**Kick-off: plug-in busway section with a cable tap box**

Factories that move machines often need power overhead which a fitter can tap without rewiring. We want a steel-clad, three-wire busway section to hang under the roof, with a box at one end for the supply cables. We are a sheet-metal and switchgear works. Plan for 1,000 a year.

**Electrical**
- 600 V, three phases, 60 Hz, 800 A, behind an 800 A breaker. Conductors may rise 55 K at most.
- The switchboard can feed a fault of 50 kA for three cycles.
- In the cable box, bare phases stay 25.4 mm apart through air and 50.8 mm over surfaces.

**Fits**
- Section length 3048 mm, joint centre to joint centre. Tap points every 609.6 mm, carried on across joints. The far end must take another section later and be closed until then.
- Two 600 kcmil cables a phase, with 254 mm of bending room ahead of their terminals. One trade size 4 conduit enters on the left; the installer adds a second.
- Hangers on 1/2 in rods, up to 3048 mm apart.
- The box's lid is ordered separately.

**Use**
- Plugs are changed live. Earth must make first and break last. Fingers must not reach live metal at a tap point, open or shut.
- Five plugs of 20 kg each; 400 N to push one home.
- A gloved hand opens a tap point with 40 N at most.
- Joints are clamped and retightened from one side.

**Size and mass**
- Beyond the first joint, the run passes truss openings of 200 x 150 mm with its tap points shut.
- Whole unit within 4.5 m x 600 mm x 500 mm, and 100 kg without the lid.

**Our limits**
- The press brake can't fold a deep U.
- The tin bath takes nothing near 3 m long.

The designer's answer:

Sizes are in mm.

**What governs**

Three loads set the sizes: the heat of 800 A in a closed steel duct, the push between bars at 50 kA, and the growth of 3 m of hot bar inside cooler steel. The plugs' 1,000 N matters less.

## Decisions

**1. Bars on edge, 20 apart.** Three flat bars 80 wide, side by side with 25 between them, need 290, and the truss opening is 200. Flat bars stacked one above another leave only the top one open to a plug. On edge, every bar offers both faces to a jaw from above. The empty fourth way holds the earth contacts.

**2. Aluminium bars, 6.35 x 80.** That is 500 mm², or 1.6 A/mm². Hot, each loses 800² x 0.08 mΩ = 51 W a metre. Copper of equal loss would add about 10 kg to the three bars, most of what the mass limit leaves. The bars are bought tinned, since our bath is too short.

**3. The housing is the frame and the earth conductor.** Two roll-formed side channels carry flat top and bottom plates, riveted every 75. Lipped rails take hangers and plugs. With plugs and its own weight, about 1,440 N over 3048, the bending moment is 550 N m. That gives about 25 MPa at a tap window. A fault is harder on the webs, by estimate 315 MPa, so the channels are S355 and the plates DC01.

**4. Solid insulation instead of air gaps.** At 105 kA peak and 20 spacing the bars push each other with about 47 N a mm. Pultruded liners grip their edges and pass that to the webs. One millimetre of class B tape covers the faces. Ribs pressed into the plates seat the liners and take up heat, so the duct needs no vents.

**5. Staggered contacts.** A moulded well is 25 wide over its walls, too wide for a pitch of 20. Neighbouring contacts therefore lie 36 to either side of the outlet's middle. This also puts 38 between neighbouring bare bands, where contacts in line would have 13.65. A wedge over each bar leaves jaw slots of about 6. The earth stab stands 16 above the bars, so it makes first and breaks last.

**6. One bolt for the whole joint.** Lapping the bars and bolting each phase leaves 7.3 between neighbours, no room for a bolt head and insulation. Instead, two copper plates straddle each phase, with moulded barriers between phases. One insulated M12 bolt squeezes the stack: 95 N m / (0.2 x 0.012 m) = 40 kN. The nut is trapped, so one side is enough for tightening.

**7. The joint slides.** With the bars 54 K and the steel 25 K warmer, the bars outgrow the housing by 2.8. Held rigidly, three bars would push with nearly 100 kN. Each joint is therefore screwed fast to the housing ahead and slides in slots on the one behind, 1 in and 4.5 out. Two 35 mm² braids carry the earth past the slots. At the far joint, like caps above and below reach from the housing to the end closer. Without them the top would stand open for 202, with only the barriers' hoods as a guard.

**8. Fan out inside the box.** Cable lugs 45 wide can't stand at a pitch of 20, so the outer terminal bars step out to 78 from the middle one. With all three lugs level, the middle one would come within 20 of the right phase's bolt heads. It stands 54 further forward, which leaves 28. A laminate brace ties the lugs together, so their fault forces cancel without loading the box.

**9. A welded box with one loose end.** The brake can't fold the body as one U. Floor, sides and duct wall are welded. The end panel is screwed on, to give access to the earth terminals. An angle across the duct wall takes two hanger rods; two floor holes take a strut.

## How the pieces are made

| Family | Process | What it asks |
|---|---|---|
| Long plates | turret punching | repeated ribs and holes |
| Side channels | roll forming | one constant section |
| Box walls, caps, tie plates | laser and brake | reliefs beside folds |
| Splice plates, covers, latches, earth contacts | press tools | constant strip thickness |
| Outlet insulators, barriers, bar spacer | compression moulding in BMC | draft, no side cores; hinge holes drilled later |
| Liners | sawn pultrusion | notches cut afterwards |
| Lugs | sawn extrusion, drilled | one L section for all phases |

1,000 units a year take 12,000 splice plates, 8,000 barriers and 5,000 outlet insulators. That suits press tools and moulds; whether ours keep pace is still to be worked out from their cycle times.

**Bought:** conduit hub, locknut and bushing, heat-shrink sleeves, disc springs, braids, ferrules and fasteners. The bonding jumper is made up from 1/0 AWG wire. It bears 143 x 53.5 / √0.05 = 34 kA for three cycles; an earth fault is taken as 30 kA, the 60% of 50 that IEC 61439-1 assumes. The buyer has yet to confirm that share for his switchboard; one above 68% needs a thicker jumper.

## Order of assembly

1. Stack bottom plate, liner, taped bars, upper liners and top plate.
2. Push the side channels on, rivet the seams and tighten the end clamps.
3. Bolt on the earth contacts, then the outlets with their covers already hinged.
4. Build both joint packs at the bench, bolts slack. Screw one to the near end. Give the other its fillers and end closer.
5. Weld the box and bolt on the stub. Feed in the terminals, already joined by their brace, and close the stub.
6. Fit the hub, ground lug and jumper, then the end panel.
7. On site, push stub and end pack home. Add slot screws, braids and caps, and tighten the joint bolts.

## Check against the brief

| Target | Verdict |
|---|---|
| 600 V | Not shown yet; tape, liners and barriers need a voltage test |
| 800 A, 55 K | To be tested. The estimate is 54 K, a thin margin; above 55 the bars need more section |
| 50 kA, three cycles | To be tested. The terminal bars come to about 170 MPa, their yield point, where IEC 60865 allows 255; the webs to 315 of 355 |
| 3048 length, 609.6 taps | Met: 5 x 609.6 = 3048, with the end taps 304.8 from the joints |
| 25.4 air, 50.8 surface in the box | Met: 28, and over 55 along the brace |
| Two 600 kcmil a phase | Barrels met, two of 24; the bend out of the hub is to be tried, see below |
| 254 bending room | Met: 284 ahead of the middle lug |
| Conduits | Met: hub on the left, room in the right wall for the second, whose locknut would end 6 below the ground lug |
| Hangers | Rods met, 12.7 in the box's holes of 14; a 3048 span with a joint in it is to be tested |
| Earth first and last | Met, by 16, for a plug with level jaws |
| Fingers at tap points | To be tested |
| Five 20 kg plugs | To be tested at the joints; the housing sees about 25 MPa |
| 400 N plug push | To be tested on the moulding |
| 40 N to open | To be tested; 10 to 20 N expected |
| Joint worked from one side | Met for clamping and retightening |
| Far end extendable and closed | Met: an end closer, with a cap above and one below |
| 200 x 150 opening | Met: 173 x 130 over screw heads and pull rings |
| 4.5 m x 600 x 500 | Met: 4070 x 513 x 411 |
| 100 kg | Met: 88 kg, summed over the pieces |

**Weak spots**
- The fifth tap's cover falls open onto the upper end cap, which stops it 8° short of flat, with its free end 24 higher than the others'. Before release, this must be checked with a plug in.
- The box must not go live without its lid.
- From the bushing's mouth to the nearest barrel is only 76 across, while makers ask for a bend of up to five times the cable's 27, or 135 on its inside and 149 at the cable's middle. The installer therefore needs a cable bender and must start the turn 73 back in the hub, where the cable drifts 149 − √(149² − 73²) = 19 of the 75 that the bore of 102 leaves it; before release, this must be tried with all three cables in.

design.py (build123d, millimetres) builds the pieces and their assembly, and ends with product, the parts list, where each made piece names the folder of its shop programs. Its other words: bodies: what moves as one, the first standing still; joins: how the copies of a body hold; joints: a tree, each at 0 in the pose drawn; holds_by: the pair that keeps a setting, or hand, or load; stops: copies that meet at the end of a range; order: each copy with the way it comes from, and how far; show: about six seconds of the product at work; stands: false if it is held, hung or bolted down; mounted: what a wall, door or bench holds; comes_out: pulls right out; slack: loose by nature, but captive; bends: pressed aside as the other moves; carries: the load of its use; yearly: how many are made in a year; spec: the ratings, loads, sizes and flows of such a product; tools: tool points with their payload; harnesses: wires and cables with their ends, holds and runs, cut to length. Part 1 of 3:

FILE: design.py
"""Plug-in busway section with its end cable tap box: 600 V, 800 A, three wires, five taps.

The run lies along +y from the box's duct-side wall (y = 0): box, stub, one-bolt joint, 10 ft section,
second joint, end closer."""

import functools
import math

from build123d import *


# ---------------------------------------------------------------- the run
AXIS_Z = 112
SECTION = 3048  # from joint bolt to joint bolt
OUTLETS = 5
OUTLET_PITCH = SECTION / OUTLETS
NEAR_JOINT = 310
FAR_JOINT = NEAR_JOINT + SECTION
MIDDLE = NEAR_JOINT + SECTION / 2
OUTLET_YS = [(k - (OUTLETS - 1) / 2) * OUTLET_PITCH for k in range(OUTLETS)]  # from the section's middle
THIN = 1.5  # housing sheet; mild steel is folded to an inside radius of one thickness
THICK = 2  # box and tie plates
CLEAR_M4, CLEAR_M6, CLEAR_M8, CLEAR_M12 = 4.5, 6.6, 9, 13.5
CLINCH_M5, CLINCH_M6 = 6.4, 8.7  # holes for clinch nuts
CLEAR_42, PILOT_42 = 5, 3.3  # for tapping screws 4.2

# ---------------------------------------------------------------- bars and their insulation
BAR_T, BAR_H, BAR_R = 6.35, 80, 3  # 500 mm2 of aluminium, 1.6 A/mm2
BAR_PITCH = 20
WAYS = [(k - 1.5) * BAR_PITCH for k in range(4)]  # the fourth way, for a neutral, stays empty
PHASES = WAYS[:3]
BAR_SETBACK = 24  # bar ends from the joint bolt
WRAP = 1  # glass and polyester tape, class B
WRAP_SETBACK = 76
CONTACT_L, CONTACT_H = 36, 36  # a bare band between two lengths of tape, and how far a plug's jaws go down it
STAGGER = 36  # neighbouring contacts lie to either side of the outlet's middle
LINER = 1.5  # glass-polyester between a bar's edge and the steel, class B
LINER_W, LINER_DECK, LINER_R = 116, 2.5, 0.5  # its deck reaches from web to web, and meets them at their bends
LINER_GROOVE, LINER_DEPTH, LINER_NOTCH = 8.8, 8, 7
LINER_DRILL = 8.5  # the bottom liner is too long for the router, so its notches are drilled through its edges
LINER_PLAY = 0.8  # at each end
LINER_GAP = 121.3  # the upper liner is broken at each outlet, for the wells

# ---------------------------------------------------------------- one-bolt joint
STACK_L, STACK_HOLE = 120, 40  # the length that the bolt squeezes, and the room for the barriers' bosses
SPLICE_T = 3  # two copper plates a phase: 480 mm2, and 240 beside the hole
FLARE_L, FLARE_ANGLE, FLARE_CORNER = 10, 12, 3  # the plates' ends lead the bars in
BARRIER_T = BAR_PITCH - BAR_T - 2 * SPLICE_T
BARRIER_L, BARRIER_H, BARRIER_RIM, BARRIER_R = 170, 108, 3, 4
FIELD_L, FIELD_H, FIELD_RAMP, FIELD_SIDE = STACK_L - 2, 90, 9, 3
BOSS_H = 5.7
HOOD_L, HOOD_FLAT, HOOD_T, HOOD_H, HOOD_RAMP = 164, 110, 3, 11, 10  # the hoods reach past the bare metal, over the tape
GROOVE_D, GROOVE_W = 30, 3  # lengthens the creepage path over a boss
STACK_PLAY = 0.8
LINER_SETBACK = BARRIER_L / 2 + LINER_PLAY  # the liners run past the housing, up to the barriers
BLOCK_T, BLOCK_BORE, BLOCK_RECESS, BLOCK_CHAMFER = 16, 20.5, 7, 1
SLEEVE_D, SLEEVE_BORE = 20, 13
SPREADER_D, SPREADER_L = 47, 8  # the silicone ring between two splice plates, free
DISC_D, DISC_T, DISC_FREE, DISC_H = 70, 6, 7, 6.2  # a spring maker's own size: 40 kN as fitted, flat at 51
JOINT_BOLT_D, JOINT_BOLT_PITCH, JOINT_BOLT_L = 12, 1.75, 150  # tightened to 95 N m
JOINT_NUT_L, JOINT_NUT_W, JOINT_NUT_T = 74, 25, 12
TIE_EDGE, TIE_PLAY = 80, 1
TIE_FRONT, TIE_BACK, TIE_TONGUE, TIE_TONGUE_H = 158, 102, 165, 70  # from the joint bolt: the flanges' ends, and the flat tongue's
TIE_NOSE_L, TIE_NOSE_H, TIE_NOSE_ANGLE = 16, 50, 15
TIE_SCREW_YS, WEB_SCREW_Z = (105, 145), 18
SLIP_IN, SLIP_OUT = 1, 4.5  # travel of a joint on the housing behind it; at full load the bars outgrow the housing by 2.8
BRAID_W, BRAID_T, BRAID_EYE, BRAID_R = 20, 3, 11, 6
BRAID_YS, BRAID_BOW_X, BRAID_FLAT, BRAID_RISE = (75, 215), 76, 14, 13

# ---------------------------------------------------------------- duct housing
DUCT_W, DUCT_H = 162, 120
LIP = 18
ROLL_R = 3  # inside radius of the roll-formed side channels
PLATE_Z = BAR_H / 2 + WRAP + LINER  # inner face of top and bottom plate
DECK_Z = PLATE_Z + THIN
WEB_X = WAYS[-1] + BAR_PITCH / 2 + BARRIER_T / 2 + BLOCK_T  # outer face of the side channels
PLATE_W = DUCT_W - 2 * (THIN + ROLL_R)
HOUSING_SETBACK = 90
HOUSING_L = SECTION - 2 * HOUSING_SETBACK
RIB_XS = [k * BAR_PITCH for k in range(-2, 3)]
RIB_H, RIB_TOP, RIB_R = 4, 7, 2  # their flanks lie close on the liners, for the heat; where they touch, the plate gives
RIB_BASE = RIB_TOP + 2 * RIB_H
LAND = 210  # plain length round an outlet
RIB_MARGIN = 10
SEAM_X, SEAM_PITCH, SEAM_RIVETS = 68.5, 75, 37  # a fault pulls each rivet with 1.8 kN toward the plate's edge, which bears 2.6
SEAM_D, SEAM_HOLE, SEAM_SLOT = 5, 5.2, 8  # slots in the shelves take up errors of length
SEAM_YS = [(k - (SEAM_RIVETS - 1) / 2) * SEAM_PITCH for k in range(SEAM_RIVETS)]
LIP_X = 70
SLOT_W, SLOT_L, SLOT_SHIFT = 7, 28, 178  # slots in the lips that locate a plug one way round
WINDOW_W, WINDOW_L, WINDOW_R, WINDOW_X = 88, 140, 10, -4  # keeps the steel 14 from the bare contacts
CLAMP_Y, CLAMP_X = 125, 54  # from the joint bolt
CLAMP_L, CLAMP_W, CLAMP_T = 122, 25, 8
PAD_L, PAD_T, PAD_FITTED = 54, 3, 2.3  # rubber under each clamp block, over the bars only; drawn free
CLAMP_THREAD, CLAMP_SCREW_L = 6, 110
STUB_END = NEAR_JOINT - HOUSING_SETBACK
STUB_SEAM_YS = [35 + k * SEAM_PITCH for k in range(3)]
CAP_FRONT, CAP_TONGUE, CAP_SCREW_Y = 170, 212, 135  # from the joint bolt
CAP_BACK, CAP_SLOT_Y = 111, 98  # a cap ends short of the fifth plug, and fits one way round only
CAP_SCREW_Z = 50  # in the middle of the rails' walls
CAP_PLAY = 0.4
TONGUE_W, TONGUE_R, THUMB_W, THUMB_L, THUMB_R = 124, 3, 24, 12, 5
CLOSER_END = 162
CLOSER_W, CLOSER_LEG, CLOSER_EAR = 154, 50, 44
FILLER_L = 136  # from the bar ends' place to the end wall
TAB_H = 72

# ---------------------------------------------------------------- outlet; z from the top plate's face
BASE_W, BASE_FRONT, BASE_BACK, BASE_H, BASE_WALL = 122, -108, 77, 14, 3.5
NOSE_TOP, NOSE_H = -87, 3
DRAFT = 2
WELL_W, WELL_L, WELL_DRAFT, WELL_FLARE = 18, 41, 0.5, 20
STRADDLE = 9.5
DECK_RIB_X = 20  # two ribs under the deck pass a plug's push to the top plate
GUIDE_W, GUIDE_NECK, GUIDE_NECK_Z, GUIDE_TOP, GUIDE_Z = 6.5, 6.2, 9, 2, 13.5
BASE_SCREW_X, BASE_SCREW_Y, BOSS_W, SEAT_D, SEAT_Z = 52, 68, 16, 10, 5
BASE_THREAD, BASE_PITCH, BASE_COLLAR_H = 4, 0.7, 1.5  # tapped in collars drawn from the top plate
COVER_T, COVER_FRONT, COVER_BACK, COVER_R = 1.5, -86, 75, 3
HINGE_Y, CURL_R, CURL_ANGLE = 82, 2.2, 290
HINGE_Z = BASE_H - CURL_R
CURL_X, CURL_W, CURL_ROOT_R = 31, 30, 2
EAR_X, EAR_W, EAR_L, EAR_H, EAR_R, EAR_HOLE = 52.5, 11, 12, 17, 4, 4.2
ROD_D, ROD_L, ROD_CHAMFER = 4, 122, 0.4
CLIP_X, CLIP_GROOVE_D, CLIP_GROOVE_W = 58.3, 3.2, 0.65  # grooves for DIN 6799 clips
LATCH_T, LATCH_R, LATCH_W = 0.4, 1.6, 16
LATCH_LEG, LATCH_KNEE, LATCH_HOOK, LATCH_TOE = -92, 12.3, 7.7, 3.6
SADDLE_H, SADDLE_ANGLE, SADDLE_FOOT = 3.3, 60, 10  # the latch's tail arches over the pull ring
RING_WIRE, RING_W, RING_LEG, RING_R, RING_GAP, RING_LIFT = 3, 26, 6, 4, 0.5, 18  # on the wire's middle line
RING_Y, RING_Z = -73, BASE_H + COVER_T + RING_WIRE / 2
RIVET_PITCH, RIVET_D, RIVET_HOLE, RIVET_ROOM = 13, 2, 2.1, 5.5  # one before and one behind the ring
RIVETS = [(0, RING_Y + s * RIVET_PITCH / 2) for s in (-1, 1)]
NOTCH_W, CATCH_Y, CATCH_DEPTH, CATCH_LAND, CATCH_RAMP = 22, -86.4, 3, 1.2, 20
CATCH_Z = LATCH_KNEE - (CATCH_Y - LATCH_LEG) + LATCH_T / math.sqrt(2)
STAB_T, STAB_TOP, STAB_R = 3, 12, 3  # the earth stab stands 16 higher than the bars
STAB_FOOT_Y, STAB_FOOT_L, STAB_EDGE = -10, 36, 56.5
STAB_SCREW_X, STAB_SCREW_PITCH, STAB_SCREW_L = 49, 18, 12
LEAF_T, LEAF_W, LEAF_R, LEAF_ANGLE = 0.4, 12, 1.5, 30  # the cover's earth spring
LEAF_HEEL, LEAF_FOOT, LEAF_TIP = 6, 9, 5  # behind and before its screw, and past its crest
PORT_W, PORT_L, PORT_R, PORT_Y = 13.5, 20, 4.5, -44  # the opening for it in the deck
STRIP_CORNER = 1  # of latch and earth spring

# ---------------------------------------------------------------- tap box
BOX_W, BOX_L, BOX_H = 432, 546, 406
RIM = 20
RIM_SCREW = 12  # screw line from the outer face
PANEL_SCREW_Z, PANEL_PITCH_Z, PANEL_PITCH_X = 35, 81, 122
PANEL_SCREW_ZS = [PANEL_SCREW_Z + k * PANEL_PITCH_Z for k in range(5)]
PANEL_SCREW_XS = [(k - 1.5) * PANEL_PITCH_X for k in range(4)]
LID_SCREW_X, LID_SCREW_Y = 135, 182
DUCT_WALL_T = 3
HANGER_L, HANGER_LEG, HANGER_T, HANGER_Z = 412, 40, 3, 201  # an angle across the outside of the duct wall
HANGER_ROD_X, HANGER_HOLE = 180, 14  # for 1/2 in rods or shackles
TRAPEZE_X, TRAPEZE_Y, TRAPEZE_HOLE = 150, -470, 11  # 3/8 in bolts hold the floor on the installer's strut
OPENING_W, OPENING_H, OPENING_R = 166, 114, 8
NECK_X, NECK_PITCH = 100, 68
FLANGE_W, FLANGE_H, FLANGE_T, FLANGE_R = 232, 168, 4, 6
THROAT_W, THROAT_H = 108, 88  # the flange's opening
SPACER_W, SPACER_H, SPACER_T, SPACER_R = OPENING_W - 2, OPENING_H - 2, 5, OPENING_R - 1
SPACER_SLOT_W, SPACER_SLOT_L, SPACER_SCREW_X, SPACER_SCREW_Z = 9, 83, 73, 25
SHEATH_REACH = 50
SHEATH_WALL, SHEATH_WEB, SHEATH_DRAFT, SHEATH_LEAD = 10, 98, 0.5, 1
FAN_Y, FAN_ANGLE, FAN_SPREAD, FAN_R = -66, 50, 78, 26
FAN_SHIFT = FAN_SPREAD - BAR_PITCH
OUTER_END, MIDDLE_MOUTH = -206, -260
MIDDLE_END = -224  # short of the middle lug's set screws
NEMA_PITCH, NEMA_HOLE = 44.45, 14.3  # NEMA two-hole pad
LUG_W, LUG_L, LUG_H, TANG_T, TANG_L = 45, 44, 84, 10, 32
LUG_R, LUG_CHAMFER = 1.5, 1  # corners of the extrusion, and lead-in of the barrels
LUG_BOLT_Y = 60  # from the lug's mouth
BARREL_D, BARREL_X, BARREL_Z, BARREL_DEPTH = 24, 15, 20, 32  # two cables to 600 kcmil
LUG_SCREW_D, LUG_SCREW_PITCH, LUG_SCREW_L, LUG_SCREW_Y, LUG_SCREW_PROUD = 20, 2.5, 30, 17, 7
LUG_SCREW_POINT = 15  # radius of its oval point
LUG_SCREW_TRAVEL = (-24, 17.4)  # out of its thread; down into an empty barrel
BARE_END = 78  # unwrapped length at the lug
BRACE_T, BRACE_W, BRACE_EDGE, BRACE_R = 12, 30, 12, 6  # a laminate tie under the lugs
BRACE_SCREW_XS, BRACE_SCREW_Y = (8, 37), 38  # from a lug's seat and mouth
BRACE_THREAD, BRACE_PITCH, BRACE_SCREW_L, BRACE_TAPPED, BRACE_DRILLED = 6, 1, 25, 14, 17
EARTH_Y, EARTH_Z = -480, 238  # the ground lug stands above the phase cables and the place of a second conduit
EARTH_BARRELS, EARTH_PITCH = 4, 24  # an earth wire and a bonding jumper for each of two conduits
EARTH_BARREL_ZS = [(k - (EARTH_BARRELS - 1) / 2) * EARTH_PITCH for k in range(EARTH_BARRELS)]
EARTH_H, EARTH_BOLT_ZS = EARTH_BARRELS * EARTH_PITCH, [-EARTH_PITCH, EARTH_PITCH]
EARTH_W, EARTH_L, EARTH_TANG_T, EARTH_TANG_L, EARTH_BOLT_Y = 26, 24, 6, 28, 39
EARTH_BARREL_D, EARTH_BARREL_X, EARTH_DEPTH = 13, 9.5, 20  # each for one wire to 2/0 AWG
EARTH_SCREW_D, EARTH_SCREW_PITCH, EARTH_SCREW_L, EARTH_SCREW_Y = 10, 1.5, 12, 11
HUB_Y, HUB_HOLE = -440, 116
CONDUIT_D, CONDUIT_BORE, CONDUIT_PITCH = 114.3, 102, 3.175  # trade size 4, NPT 4-8, drawn without its taper
HUB_D, HUB_RIM_D, HUB_L, HUB_RIBS, HUB_TURN = 132, 144, 76, 6, -15
HUB_SOCKET, HUB_NIPPLE = 45, 28
LOCKNUT_T, BUSHING_D, BUSHING_L = 10, 128, 22
BOND_R, BOND_FOOT, BOND_TOP, BOND_L, BOND_W = 75, 62, 92, 20, 18  # the bushing's lug
BOND_Z, BOND_SWIVEL = 16, 45  # its screw stands clear of the box's rim, and its barrel points along the jumper

# ---------------------------------------------------------------- bonding jumper
JUMPER_LEGS = (178, 38)  # from the ferrules at the bushing and at the ground lug to the outer corners of its bow
JUMPER_CREST, JUMPER_RADII = (75, -286, 202), [160, 120, 60]  # the middle corner, and the three bends
JUMPER_STEP = 15  # between the points along which it is formed
MARKER_L = 75  # a green sleeve behind each ferrule
FERRULE_D, FERRULE_L, COLLAR_D, COLLAR_L = 11, 20, 16, 16  # DIN 46228-4 for 50 mm2 or 1/0 AWG

# ---------------------------------------------------------------- fasteners
HEXAGONS = {6: (10, 4, 5.2), 8: (13, 5.3, 6.8), 12: (18, 7.5, 10.8)}  # across flats, head, nut
FLANGED = {5: (8, 11.8, 1, 5.4), 6: (10, 14.2, 1.1, 6.6)}  # DIN 6921: across flats, flange, its rim, head
CLINCH_NUTS = {5: (8.7, 2, CLINCH_M5), 6: (11, 4, CLINCH_M6)}  # outside, height, shank
WASHER_M12 = (13, 24, 2.5)  # bore, outside, thickness
CONICAL_M6, CONICAL_M8, CONICAL_M12 = (6.4, 14, 1.5), (8.4, 18, 2), (13, 29, 3)  # DIN 6796, pressed flat
RIBBED_M6 = (6.4, 10, 0.7)  # safety washer, pressed flat
CLIP_D, CLIP_T, CLIP_MOUTH = 7, 0.6, 2.7  # DIN 6799
PAN_HEADS = {4: (8, 3.1), 4.2: (8, 3.5), 5: (9.5, 3.7), 6: (12, 4.6)}  # diameter, height
PANEL_SCREW_L, TAPPER_L, HOUSING_SCREW_L, SPACER_SCREW_L, BOX_BOLT_L, LUG_BOLT_L = 8, 9.5, 10, 16, 20, 40

LOW = (Align.CENTER, Align.CENTER, Align.MIN)
HIGH = (Align.CENTER, Align.CENTER, Align.MAX)
SIDES = (-1, 1)


# ================================================================ helpers
def across(y=0):
    """The plane of the duct's cross-section at y; its sketch axes are x and z, and it faces -y."""
    return Plane.XZ.offset(-y)


def folded(points, thickness, plane, radius=None):
    """The section of a bent sheet whose middle line runs through the points."""
    with BuildSketch(plane) as section:
        with BuildLine():
            FilletPolyline(*points, radius=(radius or thickness) + thickness / 2)
        trace(line_width=thickness)
    return section.sketch


def spring_strip(points, thickness, radius, width):
    """A bent strip, its width along x, with round corners at both ends."""
    ends = [Vector(s * width / 2, *points[k]) for s in SIDES for k in (0, -1)]
    with BuildPart() as strip:
        extrude(folded(points, thickness, Plane.YZ, radius), width / 2, both=True)
        fillet([strip.edges().sort_by_distance(end)[0] for end in ends], STRIP_CORNER)
    return strip.part


def drill(plane, spots, diameter, depth):
    """Holes square to the plane, reaching depth to both sides of it."""
    with BuildSketch(plane) as holes:
        with Locations(*spots):
            Circle(diameter / 2)
    extrude(holes.sketch, depth, both=True, mode=Mode.SUBTRACT)


def slot(plane, spots, length, width, depth, rotation=0):
    """Slots along the plane's x axis, or turned from it, reaching depth to both sides of the plane."""
    with BuildSketch(plane) as slots:
        with Locations(*spots):
            SlotOverall(length, width, rotation=rotation)
    extrude(slots.sketch, depth, both=True, mode=Mode.SUBTRACT)


def slip_slots(screws, width):
    """Middles, length and width of the slots in which a joint slides on these screws (y, z)."""
    return [(y + (SLIP_IN - SLIP_OUT) / 2, z) for y, z in screws], SLIP_IN + SLIP_OUT + width, width


def pad(z, centre, width, length, radius):
    """A level rectangle with round corners."""
    with BuildSketch(Plane.XY.offset(z)) as outline:
        with Locations(centre):
            RectangleRounded(width, length, radius)
    return outline.sketch


def disc(z, centre, diameter):
    with BuildSketch(Plane.XY.offset(z)) as outline:
        with Locations(centre):
            Circle(diameter / 2)
    return outline.sketch


def turned(points):
    """A half section (radius, z), to be revolved about z."""
    with BuildSketch(Plane.XZ) as section:
        Polygon(*points, align=None)
    return section.sketch


# ================================================================ duct housing
def both_halves(half):
    """A symmetric middle line from its +x half."""
    return [(-x, z) for x, z in reversed(half)] + half


def above_and_below(half):
    """A symmetric middle line from its upper half."""
    return half + [(x, -z) for x, z in reversed(half)]


EDGE_X, EDGE_Z, SHELF_Z, TIE_Z = (DUCT_W - THIN) / 2, (DUCT_H - THIN) / 2, PLATE_Z - THIN / 2, PLATE_Z - THIN - TIE_PLAY - THICK / 2
SIDE_LINE = above_and_below([(DUCT_W / 2 - LIP, EDGE_Z), (EDGE_X, EDGE_Z), (EDGE_X, SHELF_Z), (WEB_X - THIN / 2, SHELF_Z)])
TIE_LINE = above_and_below([(TIE_EDGE, TIE_Z), (WEB_X + THICK / 2, TIE_Z)])
CAP_LINE = both_halves([(EDGE_X + THIN + CAP_PLAY, EDGE_Z + THIN), (EDGE_X + THIN + CAP_PLAY, PLATE_Z)])
RIB_FIELDS = list(zip([-HOUSING_L / 2 + RIB_MARGIN] + [y + LAND / 2 for y in OUTLET_YS], [y - LAND / 2 for y in OUTLET_YS] + [HOUSING_L / 2 - RIB_MARGIN]))
STUB_FIELD = (FLANGE_T + RIB_MARGIN, STUB_END - RIB_MARGIN)
BASE_SCREWS = [(sx * BASE_SCREW_X, sy * BASE_SCREW_Y) for sx in SIDES for sy in SIDES]
OUTLET_SCREWS = [(x, y + middle) for middle in OUTLET_YS for x, y in BASE_SCREWS]
STAB_SCREWS = [(STAB_SCREW_X, STAB_FOOT_Y + s * STAB_SCREW_PITCH / 2) for s in SIDES]
STAB_NUTS = [(x, y + middle) for middle in OUTLET_YS for x, y in STAB_SCREWS]
# from a joint's bolt (y, z): it is screwed fast to the housing ahead of it, and slides on the one behind
TIE_SCREWS = [(y, s * WEB_SCREW_Z) for y in TIE_SCREW_YS for s in SIDES]
SLIP_SCREWS = [(-y, z) for y, z in TIE_SCREWS]
BRAID_ON_TIE, BRAID_ON_WEB = ((-y, 0) for y in BRAID_YS)
SECTION_WEB_NUTS = [(y - SECTION / 2, z) for y, z in TIE_SCREWS] + [(y + SECTION / 2, z) for y, z in (*SLIP_SCREWS, BRAID_ON_WEB)]
STUB_WEB_NUTS = [(NEAR_JOINT + y, z) for y, z in (*SLIP_SCREWS, BRAID_ON_WEB)]
SECTION_CLAMP_YS, SECTION_CAP_YS = [s * (SECTION / 2 - CLAMP_Y) for s in SIDES], [CAP_SCREW_Y - SECTION / 2, SECTION / 2 - CAP_SLOT_Y]
STUB_CLAMP_YS, STUB_CAP_YS = [NEAR_JOINT - CLAMP_Y], [NEAR_JOINT - CAP_SLOT_Y]
LIP_SLOTS = {-1: OUTLET_YS, 1: [y + SLOT_SHIFT for y in OUTLET_YS]}  # lower and upper lip; the left channel lies upside down


def ribbed_plate(start, end, fields, seam_ys, clamp_ys):
    """Ribs pressed in over each field form grooves, which seat the liner under each bar and take up its heat."""
    with BuildPart() as plate:
        with Locations((0, (start + end) / 2, PLATE_Z)):
            Box(PLATE_W, end - start, THIN, align=LOW)
        for z, mode in ((PLATE_Z, Mode.ADD), (DECK_Z, Mode.SUBTRACT)):
            with BuildSketch(Plane.XY.offset(z)):
                for first, last in fields:
                    with Locations(*[(x, (first + last) / 2) for x in RIB_XS]):
                        RectangleRounded(RIB_BASE, last - first, RIB_R + RIB_H)
            extrude(amount=-RIB_H, taper=45, mode=mode)
        drill(Plane.XY.offset(DECK_Z), [(s * SEAM_X, y) for s in SIDES for y in seam_ys], SEAM_HOLE, THIN)
        drill(Plane.XY.offset(DECK_Z), [(s * CLAMP_X, y) for s in SIDES for y in clamp_ys], CLEAR_M6, THIN)
    return plate.part


@functools.cache
def make_bottom_plate():
    return ribbed_plate(-HOUSING_L / 2, HOUSING_L / 2, RIB_FIELDS, SEAM_YS, SECTION_CLAMP_YS)


def make_top_plate():
    with BuildPart() as plate:
        add(make_bottom_plate())
        for y in OUTLET_YS:
            extrude(pad(PLATE_Z, (WINDOW_X, y), WINDOW_W, WINDOW_L, WINDOW_R), THIN, mode=Mode.SUBTRACT)
        with Locations(*[(x, y, PLATE_Z) for x, y in OUTLET_SCREWS]):
            Cylinder((BASE_THREAD + THIN) / 2, BASE_COLLAR_H, align=HIGH)
        drill(Plane.XY.offset(DECK_Z), OUTLET_SCREWS, BASE_THREAD, THIN + BASE_COLLAR_H)
        drill(Plane.XY.offset(DECK_Z), STAB_NUTS, CLINCH_M6, THIN)
    return plate.part


def make_stub_plate():
    return ribbed_plate(FLANGE_T, STUB_END, [STUB_FIELD], STUB_SEAM_YS, STUB_CLAMP_YS)


def side_section(start, end, seam_ys, web_nuts, cap_ys):
    """A web, a shelf for each plate, and beyond it a lipped rail for hangers and plugs to hook on."""
    with BuildPart() as side:
        extrude(folded(SIDE_LINE, THIN, across(start), ROLL_R), end - start, dir=(0, 1, 0))
        slot(Plane.XY, [(SEAM_X, y) for y in seam_ys], SEAM_SLOT, SEAM_HOLE, PLATE_Z, rotation=90)
        drill(Plane.YZ.offset(WEB_X), web_nuts, CLINCH_M6, THIN)
        drill(Plane.YZ.offset(EDGE_X), [(y, s * CAP_SCREW_Z) for y in cap_ys for s in SIDES], PILOT_42, THIN)
    return side.part


def make_side_channel():
    with BuildPart() as side:
        add(side_section(-HOUSING_L / 2, HOUSING_L / 2, SEAM_YS, SECTION_WEB_NUTS, SECTION_CAP_YS))
        for s in SIDES:
            slot(Plane.XY.offset(s * EDGE_Z), [(LIP_X, y) for y in LIP_SLOTS[s]], SLOT_L, SLOT_W, THIN, rotation=90)
    return side.part


def make_stub_side():
    return side_section(FLANGE_T, STUB_END, STUB_SEAM_YS, STUB_WEB_NUTS, STUB_CAP_YS)


def clamp_block(hole):
    """Two of these, drawn together by two screws, press their pads on the plates with about 450 N a bar, and stand clear of the webs.

    The bars stay put in handling, and slip when they grow hot.
    """
    with BuildPart() as block:
        Box(CLAMP_L, CLAMP_W, CLAMP_T, align=LOW)
        drill(Plane.XY, [(s * CLAMP_X, 0) for s in SIDES], hole, CLAMP_T)
    return block.part


def make_upper_clamp():
    return clamp_block(CLAMP_THREAD)


def make_lower_clamp():
    return clamp_block(CLEAR_M6)


def make_clamp_pad():
    with BuildPart() as rubber:
        extrude(pad(0, (0, 0), PAD_L, CLAMP_W, PAD_T), PAD_T)
    return rubber.part


# ================================================================ bars and insulation
def bar_section(plane):
    with BuildSketch(plane) as section:
        RectangleRounded(BAR_T, BAR_H, BAR_R)
    return section.sketch


def wrap_section(plane):
    with BuildSketch(plane) as section:
        RectangleRounded(BAR_T + 2 * WRAP, BAR_H + 2 * WRAP, BAR_R + WRAP)
        RectangleRounded(BAR_T, BAR_H, BAR_R, mode=Mode.SUBTRACT)
    return section.sketch


def make_phase_bar():
    with BuildPart() as bar:
        extrude(bar_section(across()), SECTION / 2 - BAR_SETBACK, both=True)
    return bar.part


FIELD_WRAP_L = OUTLET_PITCH - CONTACT_L
SHORT_WRAP_L, LONG_WRAP_L = (FIELD_WRAP_L / 2 - WRAP_SETBACK + s * STAGGER for s in SIDES)


def tape(length):
    """The tape on a phase bar, from one bare band to the next. The middle phase lies end for end, which staggers its bands."""
    with BuildPart() as wrap:
        extrude(wrap_section(across()), length / 2, both=True)
    return wrap.part


def make_bar_wrap():
    return tape(FIELD_WRAP_L)


def make_short_end_wrap():
    return tape(SHORT_WRAP_L)


def make_long_end_wrap():
    return tape(LONG_WRAP_L)


def liner_section(plane):
    """A deck with a groove for each bar's edge, whose back fits between the plate's ribs, and a foot in the empty fourth way."""
    edge, half = BAR_H / 2 + WRAP, LINER_GROOVE / 2 + LINER
    mouth, deck, standing = edge - LINER_DEPTH, PLATE_Z - THIN - ROLL_R - LINER_DECK, (Align.CENTER, Align.MIN)
    with BuildSketch(plane) as section:
        with Locations(*[(x, edge - LINER_GROOVE / 2) for x in PHASES]):
            RegularPolygon(half, 8, major_radius=False, rotation=22.5)
        Rectangle(LINER_W, 2 * deck, mode=Mode.SUBTRACT)
        with Locations(*[(x, mouth) for x in PHASES]):
            Rectangle(2 * half, deck - mouth, align=standing)
        with Locations((0, deck)):
            Rectangle(LINER_W, LINER_DECK, align=standing)
        with Locations((WAYS[-1], deck)):
            Rectangle(LINER_DECK, PLATE_Z - deck, align=standing)
        with Locations(*[(x, 0) for x in PHASES]):
            RectangleRounded(LINER_GROOVE, 2 * edge, BAR_R + WRAP, mode=Mode.SUBTRACT)
        lips, lower, *_ = section.vertices().group_by(Axis.Y)
        fillet([*lips, *lower, *[v for v in section.vertices() if math.isclose(v.Y, deck + LINER_DECK)]], LINER_R)
    return section.sketch


def liner(length):
    """Insulates the bars' edges and braces them.

    A fault of 50 kA (105 kA peak, shape factor 0.49) pushes a bar sideways with 47 N a mm. The upright flanks of the two
    liners pass that through their decks, at 9 MPa, to the next bar or to the webs, without wedging the plates apart.
    """
    with BuildPart() as profile:
        extrude(liner_section(across()), length / 2, both=True)
    return profile.part


def notch_ys(length):
    return [s * (length / 2 + LINER_SETBACK - CLAMP_Y) for s in SIDES]


def notched_liner(length):
    """The clamp screws pin a liner that ends at a joint. It has two pairs of notches, so that it fits either way round."""
    with BuildPart() as profile:
        add(liner(length))
        with BuildSketch():
            with Locations(*[(s * LINER_W / 2, y) for s in SIDES for y in notch_ys(length)]):
                SlotCenterToCenter(LINER_W - 2 * CLAMP_X, LINER_NOTCH)
        extrude(amount=PLATE_Z, mode=Mode.SUBTRACT)
    return profile.part


FIELD_LINER_L = OUTLET_PITCH - LINER_GAP
END_LINER_L = FIELD_LINER_L / 2 - LINER_SETBACK
END_LINER_Y = (SECTION - END_LINER_L) / 2 - LINER_SETBACK  # from the section's middle
STUB_LINER_L = NEAR_JOINT - LINER_SETBACK - FLANGE_T - LINER_PLAY
BOTTOM_LINER_L = SECTION - 2 * LINER_SETBACK
BOTTOM_NOTCHES = [(s * (CLAMP_X + (LINER_DRILL - LINER_NOTCH) / 2), y) for y in SECTION_CLAMP_YS for s in SIDES]


def make_bottom_liner():
    """Runs unbroken from joint to joint, since it alone lies between the bare contacts and the bottom plate. The clamp screws pin it."""
    with BuildPart() as profile:
        add(liner(BOTTOM_LINER_L))
        drill(Plane.XY, BOTTOM_NOTCHES, LINER_DRILL, PLATE_Z)
    return profile.part


def make_field_liner():
    return liner(FIELD_LINER_L)


def make_end_liner():
    return notched_liner(END_LINER_L)


def make_stub_liner():
    return notched_liner(STUB_LINER_L)


# ================================================================ outlets
*WELLS, EARTH_WELL = [(x, -STAGGER if k % 2 == 0 else STAGGER) for k, x in enumerate(WAYS)]
ROOF_Z = BASE_H - BASE_WALL
NOTCH_L = CATCH_Y - BASE_FRONT + 2 * BASE_WALL
LEAF_Z = STAB_T + LEAF_T  # top of the earth spring's foot


def over_nose(drop):
    """All that lies above the outlet's sloping front, lowered by drop."""
    with BuildSketch(Plane.YZ) as wedge:
        Polygon((BASE_FRONT, NOSE_H - drop), (NOSE_TOP, BASE_H - drop), (NOSE_TOP, 2 * BASE_H), (BASE_FRONT, 2 * BASE_H), align=None)
    return wedge.sketch


def outlet_room():
    """The hollow under the outlet's deck."""
    front, back = BASE_FRONT + 2 * BASE_WALL, BASE_BACK - BASE_WALL
    with BuildPart() as room:
        extrude(pad(0, (0, (front + back) / 2), BASE_W - 2 * BASE_WALL, back - front, 2), ROOF_Z, taper=DRAFT)
        extrude(over_nose(BASE_WALL), BASE_W, both=True, mode=Mode.SUBTRACT)
    return room.part


def under_catch():
    """The room that the latch's hook springs into; it is open below and in front."""
    with BuildPart() as room:
        extrude(pad(CATCH_Z, (0, CATCH_Y + CATCH_DEPTH - NOTCH_L / 2), NOTCH_W, NOTCH_L, 1), -CATCH_Z, taper=-DRAFT)
    return room.part


def hinge_ear():
    with BuildPart() as ear:
        with BuildSketch():
            Rectangle(EAR_W, EAR_L)
        extrude(amount=EAR_H, taper=DRAFT / 2)
        fillet(ear.edges().group_by(Axis.Z)[-1].filter_by(Axis.X), EAR_R)
    return ear.part


def jaw_guide():
    """A wedge over a bar. It spreads the plug's jaws and leaves them slots of 6, which stop a test finger 9 from the bar."""
    with BuildPart() as guide:
        with BuildSketch(across()):
            Polygon(*both_halves([(GUIDE_TOP / 2, GUIDE_Z), (GUIDE_NECK / 2, GUIDE_NECK_Z), (GUIDE_W / 2, -THIN)]), align=None)
        extrude(amount=(WELL_L + BASE_WALL) / 2, both=True)
    return guide.part


def outlet_moulding():
    """A deck with a walled well round each bar and the earth stab, two hinge ears behind and a catch in front."""
    rim = BOSS_W - SEAT_D
    with BuildPart() as base:
        extrude(pad(0, (0, (BASE_FRONT + BASE_BACK) / 2), BASE_W, BASE_BACK - BASE_FRONT, COVER_R), BASE_H, taper=DRAFT)
        add(outlet_room(), mode=Mode.SUBTRACT)
        # ribs from the nose to the front wells
        front, back = BASE_FRONT + BASE_WALL, -STAGGER - WELL_L / 2
        for s in SIDES:
            extrude(pad(ROOF_Z, (s * DECK_RIB_X, (front + back) / 2), BASE_WALL, back - front, 1), -ROOF_Z, taper=DRAFT)
        # the catch, walled off from the hollow
        back = CATCH_Y + CATCH_DEPTH + BASE_WALL
        extrude(pad(ROOF_Z, (0, (front + back) / 2), NOTCH_W + 2 * BASE_WALL + 1, back - front, 2), -ROOF_Z, taper=DRAFT)
        extrude(over_nose(0), BASE_W, both=True, mode=Mode.SUBTRACT)
        extrude(pad(CATCH_Z, (0, CATCH_Y - NOTCH_L / 2), NOTCH_W, NOTCH_L, 1), BASE_H, taper=-DRAFT, mode=Mode.SUBTRACT)
        extrude(pad(CATCH_Z + CATCH_LAND, (0, CATCH_Y - NOTCH_L / 2), NOTCH_W, NOTCH_L, 1), BASE_H, taper=-CATCH_RAMP, mode=Mode.SUBTRACT)
        add(under_catch(), mode=Mode.SUBTRACT)
        extrude(pad(BASE_H - BASE_WALL / 2, (0, RING_Y), RIVET_ROOM, RIVET_PITCH + RIVET_ROOM, 2), BASE_WALL, taper=-DRAFT, mode=Mode.SUBTRACT)
        # screw bosses, and the earth spring's port
        for spot in BASE_SCREWS:
            extrude(pad(ROOF_Z, spot, BOSS_W, BOSS_W, rim / 2), -ROOF_Z, taper=DRAFT)
            extrude(disc(SEAT_Z, spot, SEAT_D), BASE_H, taper=-DRAFT, mode=Mode.SUBTRACT)
            extrude(disc(SEAT_Z, spot, CLEAR_M4), -SEAT_Z, taper=-DRAFT, mode=Mode.SUBTRACT)
        extrude(pad(ROOF_Z, (STAB_SCREW_X, PORT_Y), PORT_W, PORT_L, PORT_R), BASE_WALL, taper=-DRAFT, mode=Mode.SUBTRACT)
        # the earth stab's well, which stands on the top plate
        extrude(pad(ROOF_Z, EARTH_WELL, WELL_W + 2 * BASE_WALL, WELL_L + 2 * BASE_WALL, 5), -ROOF_Z, taper=DRAFT / 2)
        extrude(pad(0, EARTH_WELL, WELL_W, WELL_L, 2), BASE_H, taper=-DRAFT / 2, mode=Mode.SUBTRACT)
        # wells, with a flared mouth and slots that straddle the bar
        for spot in WELLS:
            extrude(pad(ROOF_Z, spot, WELL_W + 2 * BASE_WALL, WELL_L + 2 * BASE_WALL, 5), -ROOF_Z - DECK_Z, taper=WELL_DRAFT)
            extrude(pad(-THIN, spot, WELL_W, WELL_L, 2), -DECK_Z, taper=-WELL_DRAFT, mode=Mode.SUBTRACT)
            extrude(pad(-THIN, spot, WELL_W, WELL_L, 2), BASE_H + THIN, taper=-DRAFT / 2, mode=Mode.SUBTRACT)
            extrude(pad(ROOF_Z, spot, WELL_W, WELL_L, 2), BASE_WALL, taper=-WELL_FLARE, mode=Mode.SUBTRACT)
            extrude(pad(-THIN, spot, STRADDLE, WELL_L + 4 * BASE_WALL, 1), -DECK_Z, taper=-WELL_DRAFT, mode=Mode.SUBTRACT)
        with Locations(*WELLS):
            add(jaw_guide())
        with Locations(*[(s * EAR_X, HINGE_Y) for s in SIDES]):
            add(hinge_ear())
    return base.part


def make_outlet_insulator():
    with BuildPart() as base:
        add(outlet_moulding())
        drill(Plane.YZ, [(HINGE_Y, HINGE_Z)], EAR_HOLE, BASE_W)
    return base.part


def make_outlet_cover():
    with BuildPart() as cover:
        with BuildSketch(Plane.XY.offset(BASE_H)) as blank:
            with Locations((0, (COVER_FRONT + COVER_BACK) / 2)):
                RectangleRounded(BASE_W, COVER_BACK - COVER_FRONT, COVER_R)
            with Locations(*[(s * CURL_X, (COVER_BACK + HINGE_Y) / 2) for s in SIDES]):
                Rectangle(CURL_W, HINGE_Y - COVER_BACK)
            fillet([v for v in blank.vertices().group_by(Axis.Y)[-2] if abs(v.X) < EAR_X], CURL_ROOT_R)
            with Locations(*RIVETS):
                Circle(RIVET_HOLE / 2, mode=Mode.SUBTRACT)
        extrude(amount=COVER_T)
        with BuildSketch(across(HINGE_Y)):
            with Locations(*[(s * CURL_X, BASE_H + COVER_T / 2) for s in SIDES]):
                Rectangle(CURL_W, COVER_T)
        revolve(axis=Axis((0, HINGE_Y, HINGE_Z), (-1, 0, 0)), revolution_arc=CURL_ANGLE)
    return cover.part


def make_hinge_rod():
    """Lies free in the ears, which a press fit would crack; a clip at each end keeps it there."""
    with BuildPart() as rod:
        Cylinder(ROD_D / 2, ROD_L)
        chamfer(rod.edges().filter_by(GeomType.CIRCLE), ROD_CHAMFER)
        with BuildSketch(Plane.XZ):
            with Locations(*[(ROD_D / 2, s * (CLIP_X + CLIP_GROOVE_W / 2)) for s in SIDES]):
                Rectangle(ROD_D - CLIP_GROOVE_D, CLIP_GROOVE_W)
        revolve(axis=Axis.Z, mode=Mode.SUBTRACT)
    return rod.part


LATCH_Z = BASE_H + COVER_T + LATCH_T / 2


def latch_line():
    slope = math.radians(SADDLE_ANGLE)
    rise = SADDLE_H + (LATCH_R + LATCH_T / 2) * (1 / math.cos(slope) - 1)
    run = rise / math.tan(slope)
    saddle = [(RING_Y + SADDLE_FOOT, LATCH_Z), (RING_Y + run, LATCH_Z), (RING_Y, LATCH_Z + rise), (RING_Y - run, LATCH_Z)]
    y, z = LATCH_LEG + LATCH_HOOK, LATCH_KNEE - LATCH_HOOK
    return [*saddle, (LATCH_LEG, LATCH_Z), (LATCH_LEG, LATCH_KNEE), (y, z), (y - LATCH_TOE, z - LATCH_TOE)]


LATCH_LINE = latch_line()


def make_cover_latch():
    """A spring hook: it rides down the catch's ramp, snaps 1.5 under it, and lets go at 10 to 20 N on the ring."""
    with BuildPart() as latch:
        add(spring_strip(LATCH_LINE, LATCH_T, LATCH_R, LATCH_W))
        drill(Plane.XY.offset(LATCH_Z), RIVETS, RIVET_HOLE, LATCH_T)
    return latch.part


def make_pull_ring():
    """A D-ring whose bow is bent up, for a finger or a hook stick to get under. It swings about its straight side, under the latch's saddle."""
    half, end, lift = RING_W / 2, RING_GAP / 2, math.radians(RING_LIFT)
    rising = Vector(0, math.cos(lift), math.sin(lift))
    knee = Vector(0, RING_R + RING_LEG + RING_R * math.sin(lift), RING_R * (1 - math.cos(lift)))
    centre, aside = knee + RING_LEG * rising, Vector(half, 0)
    with BuildPart() as ring:
        with BuildLine() as path:
            for s in SIDES:
                FilletPolyline((s * end, 0), (s * half, 0), (s * half, RING_R + RING_LEG), radius=RING_R)
                TangentArc((s * half, RING_R + RING_LEG), knee + s * aside, tangent=(0, 1))
                Line(knee + s * aside, centre + s * aside)
            ThreePointArc(centre + aside, centre + half * rising, centre - aside)
        with BuildSketch(Plane.YZ.offset(end)):
            Circle(RING_WIRE / 2)
        sweep(path=path.wire())
    return ring.part


LEAF_Y = STAB_SCREWS[0][1]


def leaf_line():
    slope, foot = math.radians(LEAF_ANGLE), STAB_T + LEAF_T / 2
    crest = BASE_H - LEAF_T / 2 + (LEAF_R + LEAF_T / 2) * (1 / math.cos(slope) - 1)
    root = LEAF_Y - LEAF_FOOT
    top = root - (crest - foot) / math.tan(slope)
    return [(LEAF_Y + LEAF_HEEL, foot), (root, foot), (top, crest), (top - LEAF_TIP * math.cos(slope), crest - LEAF_TIP * math.sin(slope))]


LEAF_LINE = leaf_line()


def make_earth_spring():
    """Is clamped on the earth stab's foot, metal on metal, and presses on a bare spot of the shut cover to bond it."""
    with BuildPart() as leaf:
        add(spring_strip(LEAF_LINE, LEAF_T, LEAF_R, LEAF_W))
        drill(Plane.XY.offset(LEAF_Z), [(0, LEAF_Y)], CLEAR_M6, LEAF_T)
    return leaf.part


STAB_ARM_Z, STAB_BOTTOM = -2 * STAB_T, BAR_H / 2 - CONTACT_H - DECK_Z
STAB_LINE = [(WAYS[-1], STAB_ARM_Z), (WAYS[-1], STAB_T / 2), (STAB_EDGE, STAB_T / 2)]
STAB_FRONT, STAB_HEEL = (STAB_FOOT_Y + s * STAB_FOOT_L / 2 for s in SIDES)
BLADE_FRONT, BLADE_BACK = (STAGGER + s * CONTACT_L / 2 for s in SIDES)
STAB_OUTLINE = [(STAB_FRONT, STAB_BOTTOM), (BLADE_BACK, STAB_BOTTOM), (BLADE_BACK, STAB_TOP), (BLADE_FRONT, STAB_TOP), (BLADE_FRONT, STAB_ARM_Z)]


def make_earth_stab():
    """A copper blade of 100 mm2 in the fourth way, bolted to bare steel. A plug's earth jaw meets it 16 before the others meet the bars, and leaves it last."""
    with BuildPart() as stab:
        with BuildSketch(Plane.YZ.offset(WAYS[-1])) as blade:
            Polygon(*STAB_OUTLINE, (STAB_FRONT, STAB_ARM_Z), align=None)
            fillet(blade.vertices().sort_by_distance((STAB_FRONT, STAB_ARM_Z))[1:], STAB_R)
        extrude(amount=STAB_T / 2, both=True)
        extrude(folded(STAB_LINE, STAB_T, across(STAB_FOOT_Y)), STAB_FOOT_L / 2, both=True)
        fillet(stab.edges().filter_by(Axis.Z).group_by(Axis.X)[-1], STAB_R)
        drill(Plane.XY, STAB_SCREWS, CLEAR_M6, STAB_T)
    return stab.part


# ================================================================ joints and end closer
FLARE = math.radians(FLARE_ANGLE)
SPLICE_LINE = both_halves([(STACK_L / 2, 0), (STACK_L / 2 + FLARE_L * math.cos(FLARE), FLARE_L * math.sin(FLARE))])


def make_splice_plate():
    """Laps one face of both bar ends; its own ends flare toward +z, away from the bars."""
    with BuildPart() as plate:
        extrude(folded(SPLICE_LINE, SPLICE_T, across()), BAR_H / 2, both=True)
        corners = plate.edges().filter_by(GeomType.LINE).group_by(SortBy.LENGTH)[0]
        chamfer(corners.filter_by(lambda edge: abs(edge.center().X) > (STACK_L + FLARE_L) / 2), FLARE_CORNER)
        Hole(STACK_HOLE / 2)
    return plate.part


def stack_block(thickness):
    """Rides on the bolt's sleeve; its recess, toward +z, takes a barrier's boss."""
    with BuildPart() as block:
        Box(STACK_L, BAR_H, thickness)
        with Locations((0, 0, thickness / 2)):
            CounterBoreHole(BLOCK_BORE / 2, STACK_HOLE / 2, BLOCK_RECESS)
        chamfer(block.edges().filter_by(GeomType.CIRCLE).sort_by(Axis.Z)[-1], BLOCK_CHAMFER)
    return block.part


def make_pressure_block():
    """Spreads the bolt's 40 kN over the laps."""
    return stack_block(BLOCK_T)


def make_neutral_filler():
    """Takes the place of a fourth pole in the joint."""
    return stack_block(BAR_PITCH)


def hood_outline(side, gap):
    """A rib that runs gap from the bars' edges, and opens toward both ends."""
    edge, rise = BAR_H / 2 + gap, (HOOD_L - HOOD_FLAT) / 2 * math.tan(math.radians(HOOD_RAMP))
    inside = both_halves([(HOOD_FLAT / 2, edge), (HOOD_L / 2, edge + rise)])
    outside = [(x, y + HOOD_T) for x, y in reversed(inside)]
    with BuildSketch(Plane.XY.offset(BARRIER_RIM / 2)) as outline:
        Polygon(*[(side * x, side * y) for x, y in inside + outside], align=None)
        fillet(outline.vertices(), 1)
    return outline.sketch

def barrier_half():
    rim, face = BARRIER_RIM / 2, BARRIER_T / 2
    with BuildPart() as half:
        extrude(pad(0, (0, 0), BARRIER_L, BARRIER_H, BARRIER_R), rim, taper=DRAFT)
        loft([pad(rim, (0, 0), FIELD_L + 2 * FIELD_RAMP, FIELD_H + 2 * FIELD_SIDE, 5), pad(face, (0, 0), FIELD_L, FIELD_H, 2)], ruled=True)
        extrude(disc(face, (0, 0), STACK_HOLE - STACK_PLAY), BOSS_H, taper=DRAFT / 2)
        with BuildSketch(Plane.XZ):
            with Locations((GROOVE_D / 2, face)):
                Trapezoid(GROOVE_W, BOSS_H, 90 + DRAFT, align=(Align.CENTER, Align.MIN))
        revolve(axis=Axis.Z, mode=Mode.SUBTRACT)
        for side, gap in zip(SIDES, (STACK_PLAY / 2, HOOD_T + 1.5 * STACK_PLAY)):
            extrude(hood_outline(side, gap), face - rim + HOOD_H, taper=DRAFT / 2)
        extrude(disc(0, (0, 0), SLEEVE_D + STACK_PLAY), face + BOSS_H, taper=-DRAFT / 2, mode=Mode.SUBTRACT)
    return half.part


def make_phase_barrier():
    """A thick field under the splice plates, a thin rim for creepage, and on each face a boss that centres a plate, an inner hood and an outer one.

    The inner hoods lead the bars in from 5 off, and line the plates up with them. The neighbour's outer hoods lap them by 9.6,
    which leaves 15 of air between a finger and bare metal while a cap is off.
    """
    with BuildPart() as barrier:
        half = barrier_half()
        add(half)
        add(half, rotation=(180, 0, 0))
    return barrier.part


def make_joint_ring():
    """Rides on the barriers' bosses and springs a phase's two splice plates apart, so that the slack joint stands open for the bars."""
    with BuildPart() as ring:
        Cylinder(SPREADER_D / 2, SPREADER_L)
        Hole(STACK_HOLE / 2)
    return ring.part


def make_joint_nut():
    """Lies between the tie plate's flanges, which keep it from turning: the joint is tightened from one side."""
    with BuildPart() as nut:
        Box(JOINT_NUT_L, JOINT_NUT_W, JOINT_NUT_T, align=LOW)
        Hole(JOINT_BOLT_D / 2)  # tapped M12
    return nut.part


SLEEVE_L = math.floor(2 * WEB_X - 1)  # short of the tie plates, which must bear on the stack


def make_bolt_sleeve():
    with BuildPart() as sleeve:
        Cylinder(SLEEVE_D / 2, SLEEVE_L)
        Hole(SLEEVE_BORE / 2)
    return sleeve.part


def make_end_filler():
    """Stands in for the next section's bar, so that the last joint closes evenly."""
    with BuildPart() as filler:
        Box(FILLER_L, BAR_H, BAR_T)
    return filler.part


TIE_NOSE = math.radians(TIE_NOSE_ANGLE)
TONGUE_X = WEB_X + THICK / 2
TONGUE_LINE = [(TONGUE_X, -TIE_BACK), (TONGUE_X, -TIE_TONGUE), (TONGUE_X + TIE_NOSE_L * math.sin(TIE_NOSE), -TIE_TONGUE - TIE_NOSE_L * math.cos(TIE_NOSE))]
NOSE_CHAMFER = (TIE_TONGUE_H - TIE_NOSE_H) / 2


def make_tie_plate():
    """The side of a joint pack. Its flared tongue finds the side channel of the length behind, and slides there as the bars grow."""
    tips = [(*TONGUE_LINE[-1], s * TIE_TONGUE_H / 2) for s in SIDES]
    with BuildPart() as tie:
        extrude(folded(TIE_LINE, THICK, across(-TIE_BACK)), TIE_BACK + TIE_FRONT, dir=(0, 1, 0))
        extrude(folded(TONGUE_LINE, THICK, Plane.XY), TIE_TONGUE_H / 2, both=True)
        chamfer([tie.edges().sort_by_distance(tip)[0] for tip in tips], NOSE_CHAMFER)
        web = Plane.YZ.offset(WEB_X)
        drill(web, TIE_SCREWS, CLEAR_M6, THICK)
        slot(web, *slip_slots(SLIP_SCREWS, CLEAR_M6), THICK)
        drill(web, [BRAID_ON_TIE], CLINCH_M6, THICK)
        drill(web, [(0, 0)], CLEAR_M12, THICK)
    return tie.part


def cap(start, end):
    """A shallow channel that lies on the lips, and is screwed to the rails from the sides; behind the joint, through slots."""
    with BuildPart() as sheet:
        extrude(folded(CAP_LINE, THIN, across(start)), end - start, dir=(0, 1, 0))
        drill(Plane.YZ, [(CAP_SCREW_Y, CAP_SCREW_Z)], CLEAR_42, DUCT_W)
        slot(Plane.YZ, *slip_slots([(-CAP_SLOT_Y, CAP_SCREW_Z)], CLEAR_42), DUCT_W)
    return sheet.part


def make_joint_cap():
    """Its tongue covers the housing as far as the first outlet."""
    with BuildPart() as sheet:
        add(cap(-CAP_BACK, CAP_FRONT))
        with BuildSketch(Plane.XY.offset(DUCT_H / 2)) as tongue:
            with Locations((0, (CAP_FRONT + CAP_TONGUE) / 2)):
                Rectangle(TONGUE_W, CAP_TONGUE - CAP_FRONT)
            with Locations((0, CAP_TONGUE)):
                RectangleRounded(THUMB_W, 2 * THUMB_L, THUMB_R, mode=Mode.SUBTRACT)
            fillet(tongue.vertices().group_by(Axis.Y)[-1], TONGUE_R)
        extrude(amount=THIN)
    return sheet.part


def make_end_cap():
    """Closes the last joint from above or below, flush with the closer."""
    return cap(-CAP_BACK, CLOSER_END)


CLOSER_Y, CLOSER_ROOT, CLOSER_TAB_END = CLOSER_END - THIN / 2, WEB_X - 3 * THIN, HOUSING_SETBACK + 5
CLOSER_LINE = above_and_below([(CLOSER_END - CLOSER_LEG, EDGE_Z), (CLOSER_Y, EDGE_Z)])
CLOSER_EAR_LINE = both_halves([(EDGE_X, EDGE_Z), (EDGE_X, PLATE_Z)])


def make_end_closer():
    """The end wall, with two tabs for the tie plates, and above and below a leg whose ears take the caps' screws."""
    y, x, root = CLOSER_Y, WEB_X - THIN / 2, CLOSER_ROOT
    with BuildPart() as closer:
        extrude(folded(CLOSER_LINE, THIN, Plane.YZ), CLOSER_W / 2, both=True)
        with Locations(*[(s * (root + DUCT_W / 2), y, 0) for s in SIDES]):
            Box(DUCT_W, 2 * THIN, TAB_H + 2 * THIN, mode=Mode.SUBTRACT)
        for s in SIDES:
            extrude(folded([(s * root, y), (s * x, y), (s * x, CLOSER_TAB_END)], THIN, Plane.XY), TAB_H / 2, both=True)
            extrude(folded([(u, s * z) for u, z in CLOSER_EAR_LINE], THIN, across(CLOSER_END - CLOSER_LEG)), CLOSER_EAR, dir=(0, 1, 0))
        drill(Plane.YZ, TIE_SCREWS, CLINCH_M6, WEB_X)
        drill(Plane.YZ, [(CAP_SCREW_Y, s * CAP_SCREW_Z) for s in SIDES], PILOT_42, DUCT_W)
    return closer.part


# ================================================================ tap box
PANEL_SCREWS = [(s * (BOX_W / 2 - RIM_SCREW), z) for s in SIDES for z in PANEL_SCREW_ZS] + [(x, RIM_SCREW) for x in PANEL_SCREW_XS]
SIDE_LID_SCREWS = {sx: [(sx * (BOX_W / 2 - RIM_SCREW), -BOX_L / 2 + sy * LID_SCREW_Y) for sy in SIDES] for sx in SIDES}
END_LID_SCREWS = [(s * LID_SCREW_X, RIM_SCREW) for s in SIDES]
NECK_BOLTS = [(s * NECK_X, k * NECK_PITCH) for s in SIDES for k in (-1, 0, 1)]
SPACER_SCREWS = [(sx * SPACER_SCREW_X, sz * SPACER_SCREW_Z) for sx in SIDES for sz in SIDES]
EARTH_BOLTS = [(EARTH_Y - EARTH_BOLT_Y, EARTH_Z + z) for z in EARTH_BOLT_ZS]
RELIEF = 2.5  # depth of the reliefs beside a flange, in thicknesses
WALL_X = BOX_W / 2 - THICK  # inner face of the box's sides
PANEL_FLANGE_Y = 1.5 * THICK - BOX_L  # middle of the flanges that the end panel is screwed to
FLOOR_LINE = [(PANEL_FLANGE_Y, RIM), (PANEL_FLANGE_Y, THICK / 2), (-DUCT_WALL_T, THICK / 2)]
SIDE_FLANGE_ZS = (RIM + 1, BOX_H - 3 * THICK)
RIM_Z, PANEL_RIM_W = BOX_H - THICK / 2, BOX_W - 2 * RIM - 2
# lugs: the bar's middle, the lug's mouth, the side that the lug is on, and the side that its set screws face
LUGS = [(PHASES[1] - FAN_SPREAD, OUTER_END, -1, -1), (PHASES[1], MIDDLE_MOUTH, 1, -1), (PHASES[1] + FAN_SPREAD, OUTER_END, 1, 1)]
BRACE_SCREWS = sorted((x + side * (BAR_T / 2 + u), mouth + BRACE_SCREW_Y) for x, mouth, side, _ in LUGS for u in BRACE_SCREW_XS)
BRACE_Z = AXIS_Z - LUG_H / 2 - BRACE_T
TRAPEZE_BOLTS = [(s * TRAPEZE_X, TRAPEZE_Y) for s in SIDES]
